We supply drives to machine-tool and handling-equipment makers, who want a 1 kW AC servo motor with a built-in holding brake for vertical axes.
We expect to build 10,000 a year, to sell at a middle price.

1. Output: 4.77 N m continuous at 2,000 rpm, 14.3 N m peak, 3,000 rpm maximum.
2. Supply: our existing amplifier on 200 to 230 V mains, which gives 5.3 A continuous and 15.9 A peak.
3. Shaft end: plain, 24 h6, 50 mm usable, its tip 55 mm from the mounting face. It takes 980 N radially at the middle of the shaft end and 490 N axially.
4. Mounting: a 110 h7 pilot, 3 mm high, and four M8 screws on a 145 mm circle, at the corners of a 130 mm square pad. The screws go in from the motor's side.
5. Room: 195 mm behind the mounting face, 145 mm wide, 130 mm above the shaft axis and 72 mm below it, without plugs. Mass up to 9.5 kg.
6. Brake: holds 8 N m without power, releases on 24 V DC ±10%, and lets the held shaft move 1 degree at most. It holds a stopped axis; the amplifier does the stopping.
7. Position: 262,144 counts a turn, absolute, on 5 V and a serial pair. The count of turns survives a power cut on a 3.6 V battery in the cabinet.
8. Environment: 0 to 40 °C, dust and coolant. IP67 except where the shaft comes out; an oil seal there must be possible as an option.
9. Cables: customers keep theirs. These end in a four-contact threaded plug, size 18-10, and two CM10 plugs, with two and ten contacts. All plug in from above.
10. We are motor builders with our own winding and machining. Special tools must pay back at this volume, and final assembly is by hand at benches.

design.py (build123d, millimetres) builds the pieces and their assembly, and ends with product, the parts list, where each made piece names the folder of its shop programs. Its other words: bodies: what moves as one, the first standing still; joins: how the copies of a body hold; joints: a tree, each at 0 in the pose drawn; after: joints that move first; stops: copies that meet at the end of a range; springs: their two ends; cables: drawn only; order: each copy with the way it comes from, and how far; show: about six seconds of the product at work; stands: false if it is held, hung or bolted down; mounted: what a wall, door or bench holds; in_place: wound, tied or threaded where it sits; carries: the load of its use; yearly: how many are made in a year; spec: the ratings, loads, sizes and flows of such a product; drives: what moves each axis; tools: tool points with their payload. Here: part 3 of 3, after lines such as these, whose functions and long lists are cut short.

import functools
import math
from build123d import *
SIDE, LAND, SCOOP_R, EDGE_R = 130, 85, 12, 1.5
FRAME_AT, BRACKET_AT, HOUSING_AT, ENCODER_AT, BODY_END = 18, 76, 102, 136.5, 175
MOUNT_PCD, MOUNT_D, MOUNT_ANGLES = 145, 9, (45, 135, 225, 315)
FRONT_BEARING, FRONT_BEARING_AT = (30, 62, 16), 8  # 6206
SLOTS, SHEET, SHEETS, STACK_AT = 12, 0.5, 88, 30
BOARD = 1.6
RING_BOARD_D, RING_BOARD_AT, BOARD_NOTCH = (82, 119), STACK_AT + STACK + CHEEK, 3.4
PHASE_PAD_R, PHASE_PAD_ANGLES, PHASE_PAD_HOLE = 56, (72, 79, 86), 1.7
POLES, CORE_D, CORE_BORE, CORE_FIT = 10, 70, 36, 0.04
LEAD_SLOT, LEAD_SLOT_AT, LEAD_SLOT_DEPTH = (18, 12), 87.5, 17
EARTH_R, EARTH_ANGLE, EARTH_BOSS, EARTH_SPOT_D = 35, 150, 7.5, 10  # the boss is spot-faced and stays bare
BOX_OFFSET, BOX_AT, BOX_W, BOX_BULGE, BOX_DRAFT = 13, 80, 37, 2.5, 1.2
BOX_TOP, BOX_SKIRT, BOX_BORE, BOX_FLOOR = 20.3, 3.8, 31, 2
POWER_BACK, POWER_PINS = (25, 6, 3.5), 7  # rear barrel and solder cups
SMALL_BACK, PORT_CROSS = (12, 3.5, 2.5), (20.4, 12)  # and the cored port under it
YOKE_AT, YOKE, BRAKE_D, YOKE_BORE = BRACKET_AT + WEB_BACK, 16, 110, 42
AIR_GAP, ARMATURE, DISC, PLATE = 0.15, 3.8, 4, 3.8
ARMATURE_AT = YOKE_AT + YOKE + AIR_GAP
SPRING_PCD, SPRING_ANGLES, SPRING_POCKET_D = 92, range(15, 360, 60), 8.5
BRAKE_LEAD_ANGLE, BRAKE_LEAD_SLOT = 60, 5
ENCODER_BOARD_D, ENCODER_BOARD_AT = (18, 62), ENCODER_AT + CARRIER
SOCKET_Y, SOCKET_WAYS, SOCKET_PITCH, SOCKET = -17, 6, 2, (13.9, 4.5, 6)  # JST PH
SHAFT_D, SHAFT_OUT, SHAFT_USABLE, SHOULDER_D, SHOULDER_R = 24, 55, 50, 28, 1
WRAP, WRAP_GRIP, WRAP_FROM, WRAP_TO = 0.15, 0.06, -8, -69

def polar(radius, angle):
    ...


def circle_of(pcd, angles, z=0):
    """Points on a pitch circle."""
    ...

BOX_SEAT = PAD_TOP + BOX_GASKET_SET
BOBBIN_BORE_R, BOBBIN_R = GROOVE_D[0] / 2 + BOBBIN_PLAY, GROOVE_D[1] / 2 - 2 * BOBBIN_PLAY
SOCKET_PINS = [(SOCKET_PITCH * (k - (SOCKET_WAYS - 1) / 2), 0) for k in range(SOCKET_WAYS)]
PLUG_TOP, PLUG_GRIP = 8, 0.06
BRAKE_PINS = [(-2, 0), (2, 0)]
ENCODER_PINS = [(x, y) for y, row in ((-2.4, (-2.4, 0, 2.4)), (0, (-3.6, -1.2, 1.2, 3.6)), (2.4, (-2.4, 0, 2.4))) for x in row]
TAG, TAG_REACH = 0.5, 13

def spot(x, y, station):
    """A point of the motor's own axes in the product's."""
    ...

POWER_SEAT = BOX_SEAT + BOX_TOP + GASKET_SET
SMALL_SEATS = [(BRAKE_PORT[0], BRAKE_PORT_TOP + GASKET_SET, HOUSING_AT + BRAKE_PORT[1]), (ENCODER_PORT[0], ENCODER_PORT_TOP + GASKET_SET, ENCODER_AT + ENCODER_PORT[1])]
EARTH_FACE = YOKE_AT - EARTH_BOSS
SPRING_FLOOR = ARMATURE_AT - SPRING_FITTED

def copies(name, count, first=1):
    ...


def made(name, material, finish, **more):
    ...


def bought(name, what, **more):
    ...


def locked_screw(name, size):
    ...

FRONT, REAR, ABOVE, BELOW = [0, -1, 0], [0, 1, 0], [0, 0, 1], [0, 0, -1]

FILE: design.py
def put(names, way, travel):
    return {"put": [names] if isinstance(names, str) else names, "from": way, "travel": travel}


def outward(angle):
    x, y = polar(1, angle)
    return [round(-x, 4), 0, round(y, 4)]


def lead(diameter, colour, *points):
    """A wire through (x, y, station, direction), the point in the motor's own axes and the direction in the product's."""
    return {"d": diameter, "finish": f"{colour} plastic", "through": [["housing", spot(*p[:3]), p[3]] for p in points]}


def power_drop(cup, lane):
    """From a cup of the power receptacle down through the lead bush, to the lane x = lane in front of the rear bracket's ribs."""
    x, station = cup[0] - BOX_OFFSET, BOX_AT + cup[1]
    floor, steep, gentle = BOX_SEAT + BOX_FLOOR, [0, 0.78, -0.63], [0, 0.5, -0.87]
    slant = [(x, POWER_CUPS - 5, station + 2.4, steep), ((x + lane) / 2, floor, LEAD_SLOT_AT - 2.7, steep)] if cup[1] < 0 else [(lane, floor, LEAD_SLOT_AT, gentle)]
    return [(x, POWER_CUPS, station, BELOW), *slant, (lane, LANE_TOP, LOOP_AT, BELOW)]


def u_turn(x0, x1, y, way):
    """Half a circle across the motor from x0 to x1, below y (way -1) or above it (+1)."""
    return [(x0, y, LOOP_AT, [0, 0, way]), ((x0 + x1) / 2, y + way * abs(x1 - x0) / 2, LOOP_AT, [math.copysign(1, x0 - x1), 0, 0]), (x1, y, LOOP_AT, [0, 0, -way])]


def phase_lead(colour, cup, lane, angle):
    x, y = polar(PHASE_PAD_R, angle)
    return lead(1.9, colour, *power_drop(cup, lane), *u_turn(lane, x, y - LEAD_BEND, -1), (x, y, RING_BOARD_AT + BOARD, FRONT))


def earth_lead(cup, lane):
    x, y = polar(EARTH_R + TAG_REACH, EARTH_ANGLE)
    middle, level = (lane + x) / 2, y + 2 * LEAD_BEND
    return lead(1.9, "green", *power_drop(cup, lane), *u_turn(lane, middle, level, -1), *u_turn(middle, x, level, 1)[1:], (x, y, EARTH_FACE - TAG / 2, BELOW))


def brake_lead(side):
    """Out through the magnet body's slot, once round in the port, and up to its cup."""
    x, y, station = SMALL_SEATS[0]
    across, cup, level = polar(side, BRAKE_LEAD_ANGLE - 90), x + side * BRAKE_PINS[1][0], y - SMALL_CUPS - 2 * SMALL_BEND - 0.5
    in_slot = lambda r: (*(p + q for p, q in zip(polar(r, BRAKE_LEAD_ANGLE), across)), YOKE_AT + YOKE - 2.8, outward(BRAKE_LEAD_ANGLE))
    loop = [(cup + 2 - k / 2, level + up * SMALL_BEND, station + back * SMALL_BEND, [0, up, -back]) for k, (back, up) in enumerate(((-1, 0), (0, 1), (1, 0), (0, -1), (-1, 0)))]
    return lead(1.3, "yellow", in_slot(BOBBIN_R - 0.3), in_slot(BRAKE_D / 2), *loop, (cup, y - SMALL_CUPS, station, ABOVE))


def encoder_lead(colour, pin, way):
    """Down the cover's end wall and back up to the plug."""
    x, y, station = SMALL_SEATS[1]
    plug = ENCODER_BOARD_AT + BOARD + PLUG_TOP
    near, far, turn = plug + SMALL_BEND - 0.5, plug + 3 * SMALL_BEND - 0.5, SOCKET_Y - 2 * SMALL_BEND
    return lead(1, colour, (x - pin[0], y - SMALL_CUPS, station + pin[1], BELOW), (x - pin[0], y - 2 * SMALL_CUPS, station + pin[1], BELOW), (way[0], 8, far, BELOW),
                (way[0], turn, far, BELOW), (way[0], turn - SMALL_BEND, near + SMALL_BEND, FRONT), (way[0], turn, near, ABOVE),
                (way[0], SOCKET_Y - near + plug, near, ABOVE), (way[0], SOCKET_Y, plug, FRONT))


POWER_CUPS, SMALL_CUPS = POWER_SEAT - sum(POWER_BACK[1:]), sum(SMALL_BACK[1:])
CUP, LEAD_BEND, SMALL_BEND = POWER_PINS / 2, 6, 4.2
LOOP_AT, LANE_TOP, LANES = RING_BOARD_AT + BOARD + LEAD_BEND, 59, [-BOX_OFFSET + k * 3.4 for k in (-1.5, -0.5, 0.5, 1.5)]
STATOR_SHEETS, ROTOR_SHEETS = ([*copies(f"{core} lamination", SHEETS - 1), f"{core} end lamination-1"] for core in ("Stator", "Rotor"))
SLOT_LINERS, FRONT_INSULATORS, REAR_INSULATORS = copies("Slot liner", SLOTS), copies("Tooth insulator", SLOTS), copies("Tooth insulator", SLOTS, SLOTS + 1)
COILS, MAGNETS, SPRINGS = copies("Coil", SLOTS), copies("Magnet", POLES), copies("Brake spring", len(SPRING_ANGLES))
BLACK, CAST, DIE_CAST = "black paint", "die-cast aluminium", "aluminium A380"

FRONT_BEARING_NAME, REAR_BEARING_NAME = "ball bearing 6206-2RZ, 30 x 62 x 16", "BEARING 6204"

product = {
    "name": "AC servo motor 1 kW with holding brake",
    "yearly": 10000,
    "pieces": {
        **made("Front bracket", DIE_CAST, "machined aluminium", inside=BLACK),
        **made("Bearing cover", DIE_CAST, CAST),
        **made("Frame", "aluminium 6063-T6", BLACK),
        **made("Rear bracket", DIE_CAST, BLACK),
        **made("Brake housing", DIE_CAST, BLACK),
        **made("Encoder cover", DIE_CAST, BLACK),
        **made("Terminal box", DIE_CAST, BLACK),
        **made("Box gasket", "rubber NBR", "black rubber"),
        **made("Lead bush", "rubber NBR", "black rubber"),
        **made("Label", "PET", "white plastic"),
        **made("Stator lamination", "electrical steel M400-50A", "grey steel"),
        **made("Stator end lamination", "electrical steel M400-50A", "grey steel"),
        **made("Tooth insulator", "PBT-GF30 V0", "black plastic"),
        **made("Connection board", "FR4", "green plastic"),
        **made("Shaft", "steel C45", "ground steel"),
        **made("Rotor lamination", "electrical steel M400-50A", "grey steel"),
        **made("Rotor end lamination", "electrical steel M400-50A", "grey steel"),
        **made("Balance ring", "stainless steel 304", "stainless steel"),
        **made("Magnet sleeve", "stainless steel 304", "stainless steel"),
        **made("Magnet body", "mild steel S235", "zinc steel"),
        **made("Bobbin", "PBT-GF30 V0", "white plastic"),
        **made("Brake spring", "spring steel", "blackened steel"),
        **made("Spacer", "stainless steel 303", "stainless steel"),
        **made("Armature", "mild steel S235", "blackened steel"),
        **made("Friction disc", "bakelite", "#5a4632 plastic"),  # a filled phenolic friction compound
        **made("Fixed plate", "mild steel S235", "blackened steel"),
        **made("Brake hub", "sintered steel", "grey steel"),
        **made("Encoder carrier", DIE_CAST, CAST),
        **made("Encoder hub", "aluminium 6061-T6", "aluminium"),
        **made("Encoder board", "FR4", "green plastic"),
        # Slot liners, coils and potting are folded in, wound and poured on the stator line, from bought strip, wire and resin; each is drawn as one solid
        **bought("Slot liner", "slot insulation strip DMD 0.2 x 44, class F, 50 long", material="PET", finish="white plastic", grams=0.5),
        **bought("Coil", "enamelled copper wire 0.95 mm, class F, 38 turns", material="copper", finish="copper", grams=33),
        **bought("Brake coil", "enamelled copper wire 0.315 mm, class F, 620 turns, 29 ohm, 24 V 20 W", material="copper", finish="copper", grams=92),
        **bought("Potting", "epoxy potting resin, class F", material="resin", finish="#b98a3c plastic", grams=165),
        **bought("Magnet", "NdFeB arc magnet N42SH, 43.5 x 2.9, 32 deg", material="steel", finish="nickel", grams=19),
        **bought("Front bearing inner ring", FRONT_BEARING_NAME, material="bearing steel 100Cr6", finish="bright steel", grams=60),
        **bought("Front bearing outer ring", FRONT_BEARING_NAME, material="bearing steel 100Cr6", finish="bright steel", grams=140),
        **bought("Rear bearing inner ring", REAR_BEARING_NAME, grams=32),
        **bought("Rear bearing outer ring", REAR_BEARING_NAME, grams=74),
        **bought("Bearing circlip", "shaft circlip DIN 471 30 x 1.5, groove 28.6 x 1.6", material="spring steel", finish="blackened spring steel", grams=3.2, flexible=True),
        **bought("Hub circlip", "shaft circlip DIN 471 17 x 1, groove 16.2 x 1.1", material="spring steel", finish="blackened spring steel", grams=0.8, flexible=True),
        **bought("Wave washer", "wave spring washer for bearing 6204, 46.6 x 39.2 x 0.6, free height 3.1, 90 N at 2.2", material="spring steel", finish="bright steel", grams=2.3, flexible=True),
        **bought("Key", "parallel key DIN6885 A 5 x 5 x 12, steel C45", material="steel C45", finish="bright steel", grams=2.1),
        **bought("Stator pin", "slotted spring pin ISO 8752 3 x 20, heavy duty, 6.32 kN", material="spring steel", finish="oiled spring steel", grams=0.66, flexible=True),
        **bought("Board dowel", "ISO2338 2x6"),
        **bought("Code disc", "reflective glass code disc 42 x 16 x 1 for iC-PZ205, 512 periods and absolute track, read to 18 bit", material="glass", finish="chrome", grams=3),
        **bought("Read head", "reflective absolute encoder chip iC-PZ205 with its own LED, optoQFN32 5 x 5, 5 V 50 mA", material="glass", finish="#2b2f45 plastic", grams=0.06),
        **bought("Turn magnet", "ring magnet 12 x 8 x 3, magnetised across, neodymium N35SH, 150 C", material="neodymium magnet", finish="nickel", grams=1.4),
        **bought("Encoder socket", "board header JST B6B-PH-K, 6 ways, 2 A", material="PA6", finish="white plastic", grams=0.4),
        **bought("Encoder plug", "crimp plug JST PHR-6, 6 ways, 2 A", material="PA6", finish="white plastic", grams=0.3),
        **bought("Power receptacle", "box receptacle CE05-2A18-10P, 4 pins, 23 A 500 V, IP67", material="aluminium", finish="#45494d paint", grams=32),
        **bought("Brake receptacle", "box receptacle CM10-R2P, 2 pins, 10 A, IP67", material="zinc", finish="nickel", grams=12),
        **bought("Encoder receptacle", "box receptacle CM10-R10P, 10 pins, 3 A, IP67", material="zinc", finish="nickel", grams=12),
        **bought("Power gasket", "receptacle flange gasket, shell size 18, 0.5 thick", material="rubber NBR", finish="black rubber", grams=0.4),
        **bought("Small gasket", "receptacle flange gasket for CM10, 0.5 thick", material="rubber NBR", finish="black rubber", grams=0.3),
        **bought("Power cap", "protective cap for 1 1/8 inch thread", material="LDPE", finish="#e0303c plastic", grams=3),
        **bought("Small cap", "protective cap 15 mm", material="LDPE", finish="#e0303c plastic", grams=1),
        **bought("Shaft wrap", "rust-preventive film sleeve 24 mm", material="LDPE", finish="clear", grams=0.7, flexible=True),
        **bought("Rubber band", "rubber band 2 x 1.2", material="rubber NR", finish="#e8965a rubber", grams=0.2),
        **bought("Frame O-ring", "ORING 122x1.5", material="rubber NBR"),
        **bought("Housing O-ring", "ORING 121x1.5", material="rubber NBR"),
        **bought("Encoder O-ring", "ORING 71x1.5", material="rubber NBR"),
        **bought("Bearing O-ring", "ORING 47x1.5", material="rubber NBR"),
        **bought("Dust seal", "double-lip sealing ring SD 15 x 23 x 3, greased, 120 C", material="rubber NBR", finish="black rubber", grams=1),
        **bought("Earth tag", "toothed solder tag M4 for the earth lead", material="phosphor bronze", finish="tin", grams=0.4),
        # The spring washers come captive on their screws
        **bought("Earth washer", "spring lock washer M4, DIN 127 B, 4.1 x 7.6 x 0.9", material="zinc steel", finish="zinc steel", grams=0.19),
        **bought("Spring washer", "spring lock washer M3, DIN 7980, square section, 3.1 x 5.6 x 1", material="zinc steel", finish="zinc steel", grams=0.1),
        **bought("Earth screw", "ISO7045 M4x8", finish="zinc steel"),  # no patch: its thread conducts
        **locked_screw("Flange screw", "ISO4762 M5x25"),
        **locked_screw("Bracket screw", "ISO4762 M5x40"),
        **locked_screw("Tie screw", "ISO4762 M5x65"),
        **locked_screw("Cover screw", "ISO4762 M4x10"),  # tightened crosswise to 1.2 N m over the patch's drag and no more, since the cover's rim stands free
        **bought("Hub screw", "ISO4762 M4x12 stainless A2 with locking patch", finish="stainless steel"),  # not magnetic, inside the turn magnet
        **locked_screw("Brake screw", "ISO4762 M4x20"),
        **locked_screw("Plate screw", "ISO7380 M4x25"),
        **locked_screw("Carrier screw", "ISO7045 M3x8"),
        **locked_screw("Board screw", "ISO7045 M2.5x6"),
        **locked_screw("Encoder screw", "ISO4762 M3x10"),
        **locked_screw("Box screw", "ISO4762 M3x10"),
        **locked_screw("Power screw", "ISO4762 M3x10"),
        **locked_screw("Receptacle screw", "ISO7045 M3x8"),
    },
    "bodies": {
        "housing": ["Frame-1"],
        # The friction disc floats along its hub by the air gap, and wrap and band come off before the shaft runs
        "rotor": ["Shaft-1", *ROTOR_SHEETS, *MAGNETS, *copies("Balance ring", 2), "Magnet sleeve-1", "Front bearing inner ring-1", "Rear bearing inner ring-1",
                  "Bearing circlip-1", "Brake hub-1", "Key-1", "Hub circlip-1", "Friction disc-1", "Encoder hub-1", "Code disc-1", "Turn magnet-1",
                  "Hub screw-1", "Shaft wrap-1", "Rubber band-1"],
        "armature": ["Armature-1"],
    },
    "joins": [
        *[[sheet, following, "press"] for core in (STATOR_SHEETS, ROTOR_SHEETS) for sheet, following in zip(core, core[1:])],  # peg in pit
        *[[sheet, "Frame-1", "press"] for sheet in STATOR_SHEETS],  # shrunk in as one pack
        ["Stator pin-1", STATOR_SHEETS[0], "press"], ["Stator pin-2", STATOR_SHEETS[-1], "press"],  # in all the sheets that they pass
        *[[coil, insulator, "tie"] for row in (FRONT_INSULATORS, REAR_INSULATORS) for coil, insulator in zip(COILS, row)],
        *[[coil, "Connection board-1", "solder"] for coil in COILS],
        *[["Potting-1", other, "glue"] for other in ("Frame-1", STATOR_SHEETS[0], STATOR_SHEETS[-1], *COILS, *SLOT_LINERS)],
        *[[piece, "Shaft-1", "press"] for piece in (*ROTOR_SHEETS, *copies("Balance ring", 2), "Front bearing inner ring-1", "Rear bearing inner ring-1", "Key-1")],
        *[[magnet, other, "glue"] for magnet in MAGNETS for other in (ROTOR_SHEETS[SHEETS // 2], "Magnet sleeve-1")],  # along the whole stack
        ["Brake coil-1", "Bobbin-1", "tie"], ["Bobbin-1", "Magnet body-1", "glue"],  # potted in its groove with the leads
        ["Dust seal-1", "Brake housing-1", "press"], *[[dowel, "Encoder carrier-1", "press"] for dowel in copies("Board dowel", 2)],
        # Elastic adhesive (Shore A 80, 125 C) takes up the hub's growth with heat; spacer beads in it set the glue line under the disc
        ["Code disc-1", "Encoder hub-1", "glue"], ["Turn magnet-1", "Encoder hub-1", "glue"],
        *[[part, "Encoder board-1", "solder"] for part in ("Encoder socket-1", *copies("Read head", 2))],
        ["Encoder plug-1", "Encoder socket-1", "press"],  # held by its contacts and friction lock
        ["Label-1", "Frame-1", "glue"], ["Power cap-1", "Power receptacle-1", "press"],
        ["Small cap-1", "Brake receptacle-1", "press"], ["Small cap-2", "Encoder receptacle-1", "press"],
        ["Shaft wrap-1", "Shaft-1", "clamp"], ["Rubber band-1", "Shaft wrap-1", "press"],  # the band draws the film onto the shaft
    ],
    "joints": [
        {"name": "shaft", "type": "hinge", "on": "housing", "moves": "rotor", "at": spot(0, 0, FRONT_BEARING_AT + FRONT_BEARING[2] / 2), "axis": FRONT, "after": {"brake": AIR_GAP}},
        {"name": "brake", "type": "slide", "on": "housing", "moves": "armature", "at": spot(0, 0, ARMATURE_AT), "axis": FRONT, "range": [0, AIR_GAP]},
    ],
    "stops": [{"joint": "brake", "at": 0, "between": ["Armature-1", "Friction disc-1"]}, {"joint": "brake", "at": AIR_GAP, "between": ["Armature-1", "Magnet body-1"]}],
    "springs": [{"copy": spring, "from": ["housing", spot(x, y, SPRING_FLOOR)], "to": ["armature", spot(x, y, ARMATURE_AT)]}
                for spring, (x, y, _) in zip(SPRINGS, circle_of(SPRING_PCD, SPRING_ANGLES))],
    "drives": [{"joint": "shaft", "by": ["Coil-1", "Magnet-1"], "rated": 4.77, "peak": 14.3, "speed": 18000, "brake": True}],  # all coils and magnets; rated to 2000 of its 3000 rpm
    "tools": [{"on": "Shaft-1", "at": spot(0, 0, -SHAFT_OUT / 2), "payload_kg": 100}],
    # Rails, all from the amplifier's cabinet, which also holds the fuses, the overload relay and the stop circuit that takes off the torque and drops the brake.
    #   Motor: 3 x 125 V, 5.3 A, 15.9 A peak; power receptacle A, B, C by three 1.25 mm2 leads to the connection board and the coils.
    #   Earth: power receptacle D by a 1.25 mm2 lead to the tag in the rear bracket.
    #   Brake: 24 V DC, 0.83 A, with the surge absorber at its relay; brake receptacle 1, 2 by two 0.5 mm2 leads to the brake coil.
    #   Encoder: 5 V, 0.2 A, and a 3.6 V battery that feeds only the turn count (8 mA in pulses); encoder receptacle by six 0.2 mm2 leads (5 V, 0 V, serial pair, battery, shield) to the board's plug.
    # Each lead has a loop, so that its receptacle or the encoder cover lifts clear for soldering and unplugging
    "cables": [
        *map(phase_lead, ("red", "white", "black"), ((-CUP, -CUP), (CUP, -CUP), (CUP, CUP)), LANES[1:], PHASE_PAD_ANGLES),
        earth_lead((-CUP, CUP), LANES[0]), brake_lead(-1), brake_lead(1),
        *[encoder_lead(colour, ENCODER_PINS[k], way) for colour, k, way in zip(("red", "black", "blue", "violet", "orange", "grey"), (6, 9, 2, 5, 8, 1), SOCKET_PINS)],
    ],
    "order": [
        # Both cores leave their dies as packs
        *[{"group": name, "steps": [{"put": core[:1]}, *[put(sheet, REAR, 3) for sheet in core[1:]]]}
          for name, core in (("stator core", STATOR_SHEETS), ("rotor core", ROTOR_SHEETS))],
        {"group": "stator", "steps": [
            {"put": ["@stator core"]}, put("Stator pin-1", FRONT, 18), put("Stator pin-2", REAR, 14), put(SLOT_LINERS, REAR, 48),
            put(FRONT_INSULATORS, FRONT, 12), put(REAR_INSULATORS, REAR, 12), {"put": COILS, "in_place": "wound"},
            put("Connection board-1", REAR, 10)]},
        {"group": "front end", "steps": [{"put": ["Front bracket-1"]}, put(["Front bearing inner ring-1", "Front bearing outer ring-1"], FRONT, 30)]},
        # The rotor is balanced before its bearings go on; each is pressed by its inner ring, with the shaft backed at its collar
        {"group": "rotor", "steps": [
            {"put": ["Shaft-1"]}, put("Balance ring-1", FRONT, 135), put("@rotor core", FRONT, 135),
            *[put(magnet, outward(360 / POLES * k), 10) for k, magnet in enumerate(MAGNETS)], put("Balance ring-2", FRONT, 135), put("Magnet sleeve-1", FRONT, 135),
            put(["Rear bearing inner ring-1", "Rear bearing outer ring-1"], REAR, 75),
            put("@front end", FRONT, 85), put("Bearing circlip-1", FRONT, 70), put("Bearing cover-1", FRONT, 70), put(copies("Cover screw", 4), FRONT, 20)]},
        {"group": "rear end", "steps": [
            {"put": ["Rear bracket-1"]}, put("Earth tag-1", FRONT, 20), put("Earth washer-1", FRONT, 20), put("Earth screw-1", FRONT, 25),
            put("Wave washer-1", FRONT, 25), put("Bearing O-ring-1", FRONT, 15)]},
        {"group": "brake winding", "steps": [{"put": ["Bobbin-1"]}, {"put": ["Brake coil-1"], "in_place": "wound"}]},
        # The brake is closed on the bench by its own screws, which catch 6 mm of thread over the free springs, and tried for gap, torque and release
        {"group": "brake", "steps": [
            {"put": ["Magnet body-1"]}, put("@brake winding", REAR, 20), put(SPRINGS, REAR, 20), put(copies("Spacer", 3), REAR, 15), put("Armature-1", REAR, 15),
            put("Friction disc-1", REAR, 10), put("Fixed plate-1", REAR, 10), put(copies("Plate screw", 3), REAR, 30)]},
        {"group": "brake housing", "steps": [
            {"put": ["Brake housing-1"]}, put("Dust seal-1", REAR, 12), put("Housing O-ring-1", FRONT, 10), put("Encoder O-ring-1", REAR, 10)]},
        {"group": "carrier", "steps": [{"put": ["Encoder carrier-1"]}, put(copies("Board dowel", 2), REAR, 8)]},
        {"group": "scale", "steps": [{"put": ["Encoder hub-1"]}, put("Code disc-1", REAR, 12), put("Turn magnet-1", REAR, 6)]},
        {"group": "encoder board", "steps": [{"put": ["Encoder board-1"]}, put(copies("Read head", 2), FRONT, 5), put("Encoder socket-1", REAR, 10)]},
        # The frame's spigots are finished after the potting has set
        {"put": ["Frame-1"]}, put("@stator", REAR, 70), {"put": ["Potting-1"], "in_place": "poured"}, put("Frame O-ring-1", FRONT, 10), put("Frame O-ring-2", REAR, 15),
        # The power leads are drawn up through the rear bracket's slot while the bore is empty and they can be seen
        put("@rear end", REAR, 30), put(copies("Bracket screw", 2), REAR, 45),
        # The rotor runs in between two centres, which reach it through both brackets and hold it off the teeth until spigot and rear bearing have entered
        put("@rotor", FRONT, 150), put(copies("Flange screw", 4), FRONT, 40),
        put("Key-1", ABOVE, 10), put("Brake hub-1", REAR, 40), put("Hub circlip-1", REAR, 25),
        put("@brake", REAR, 55), put(copies("Brake screw", 3), REAR, 45),
        put("@brake housing", REAR, 55), put(copies("Tie screw", 4), REAR, 70),
        put("@carrier", REAR, 20), put(copies("Carrier screw", 3), REAR, 20), put("@scale", REAR, 15), put("Hub screw-1", REAR, 15),
        put("@encoder board", REAR, 15), put(copies("Board screw", 3), REAR, 10), put("Encoder plug-1", REAR, 10),
        put("Encoder cover-1", REAR, 30), put(copies("Encoder screw", 4), REAR, 45),
        put("Lead bush-1", ABOVE, 20), put("Box gasket-1", ABOVE, 10), put("Terminal box-1", ABOVE, 15),
        put(copies("Spring washer", 4), ABOVE, 20), put(copies("Box screw", 4), ABOVE, 30),
        put(["Power gasket-1", *copies("Small gasket", 2)], ABOVE, 10), put(["Power receptacle-1", "Brake receptacle-1", "Encoder receptacle-1"], ABOVE, 15),
        put(copies("Spring washer", 4, 5), ABOVE, 20), put(copies("Power screw", 4) + copies("Receptacle screw", 8), ABOVE, 30),
        put("Label-1", [-1, 0, 0], 10), put(["Power cap-1", *copies("Small cap", 2)], ABOVE, 20), put("Shaft wrap-1", FRONT, 55), put("Rubber band-1", FRONT, 45),
    ],
    "show": [{"move": {"brake": AIR_GAP}, "seconds": 0.5}, {"move": {"shaft": 90}, "seconds": 0.7}, {"move": {"shaft": 180}, "seconds": 0.7},
             {"move": {"shaft": 1440}, "seconds": 2.2, "steady": True}, {"move": {"shaft": 0}, "seconds": 1.8}, {"move": {"brake": 0}, "seconds": 0.5}],
    "carries": [{"on": ["Shaft-1"], "newtons": 980}],
    "stands": False,  # bolted to its machine by the flange
    "mounted": ["Front bracket-1"],
    "spec": {
        "size": [SIDE, BODY_END - WRAP_TO + 2.4, 179.5], "grams": 8500, "volts": 125, "watts": 1000,
        "ip": 67,  # but for the shaft's passage, which takes an optional seal
        "mates": [["Front bracket-1", f"PCD {MOUNT_PCD}"]],
        "loads": [{"on": "Shaft-1", "newtons": 980, "way": BELOW, "at": spot(0, 0, -SHAFT_OUT / 2)},
                  {"on": "Shaft-1", "newtons": 490, "way": REAR, "at": spot(0, 0, -SHAFT_OUT)}, {"joint": "shaft", "newton_metres": 14.3}],
    },
}
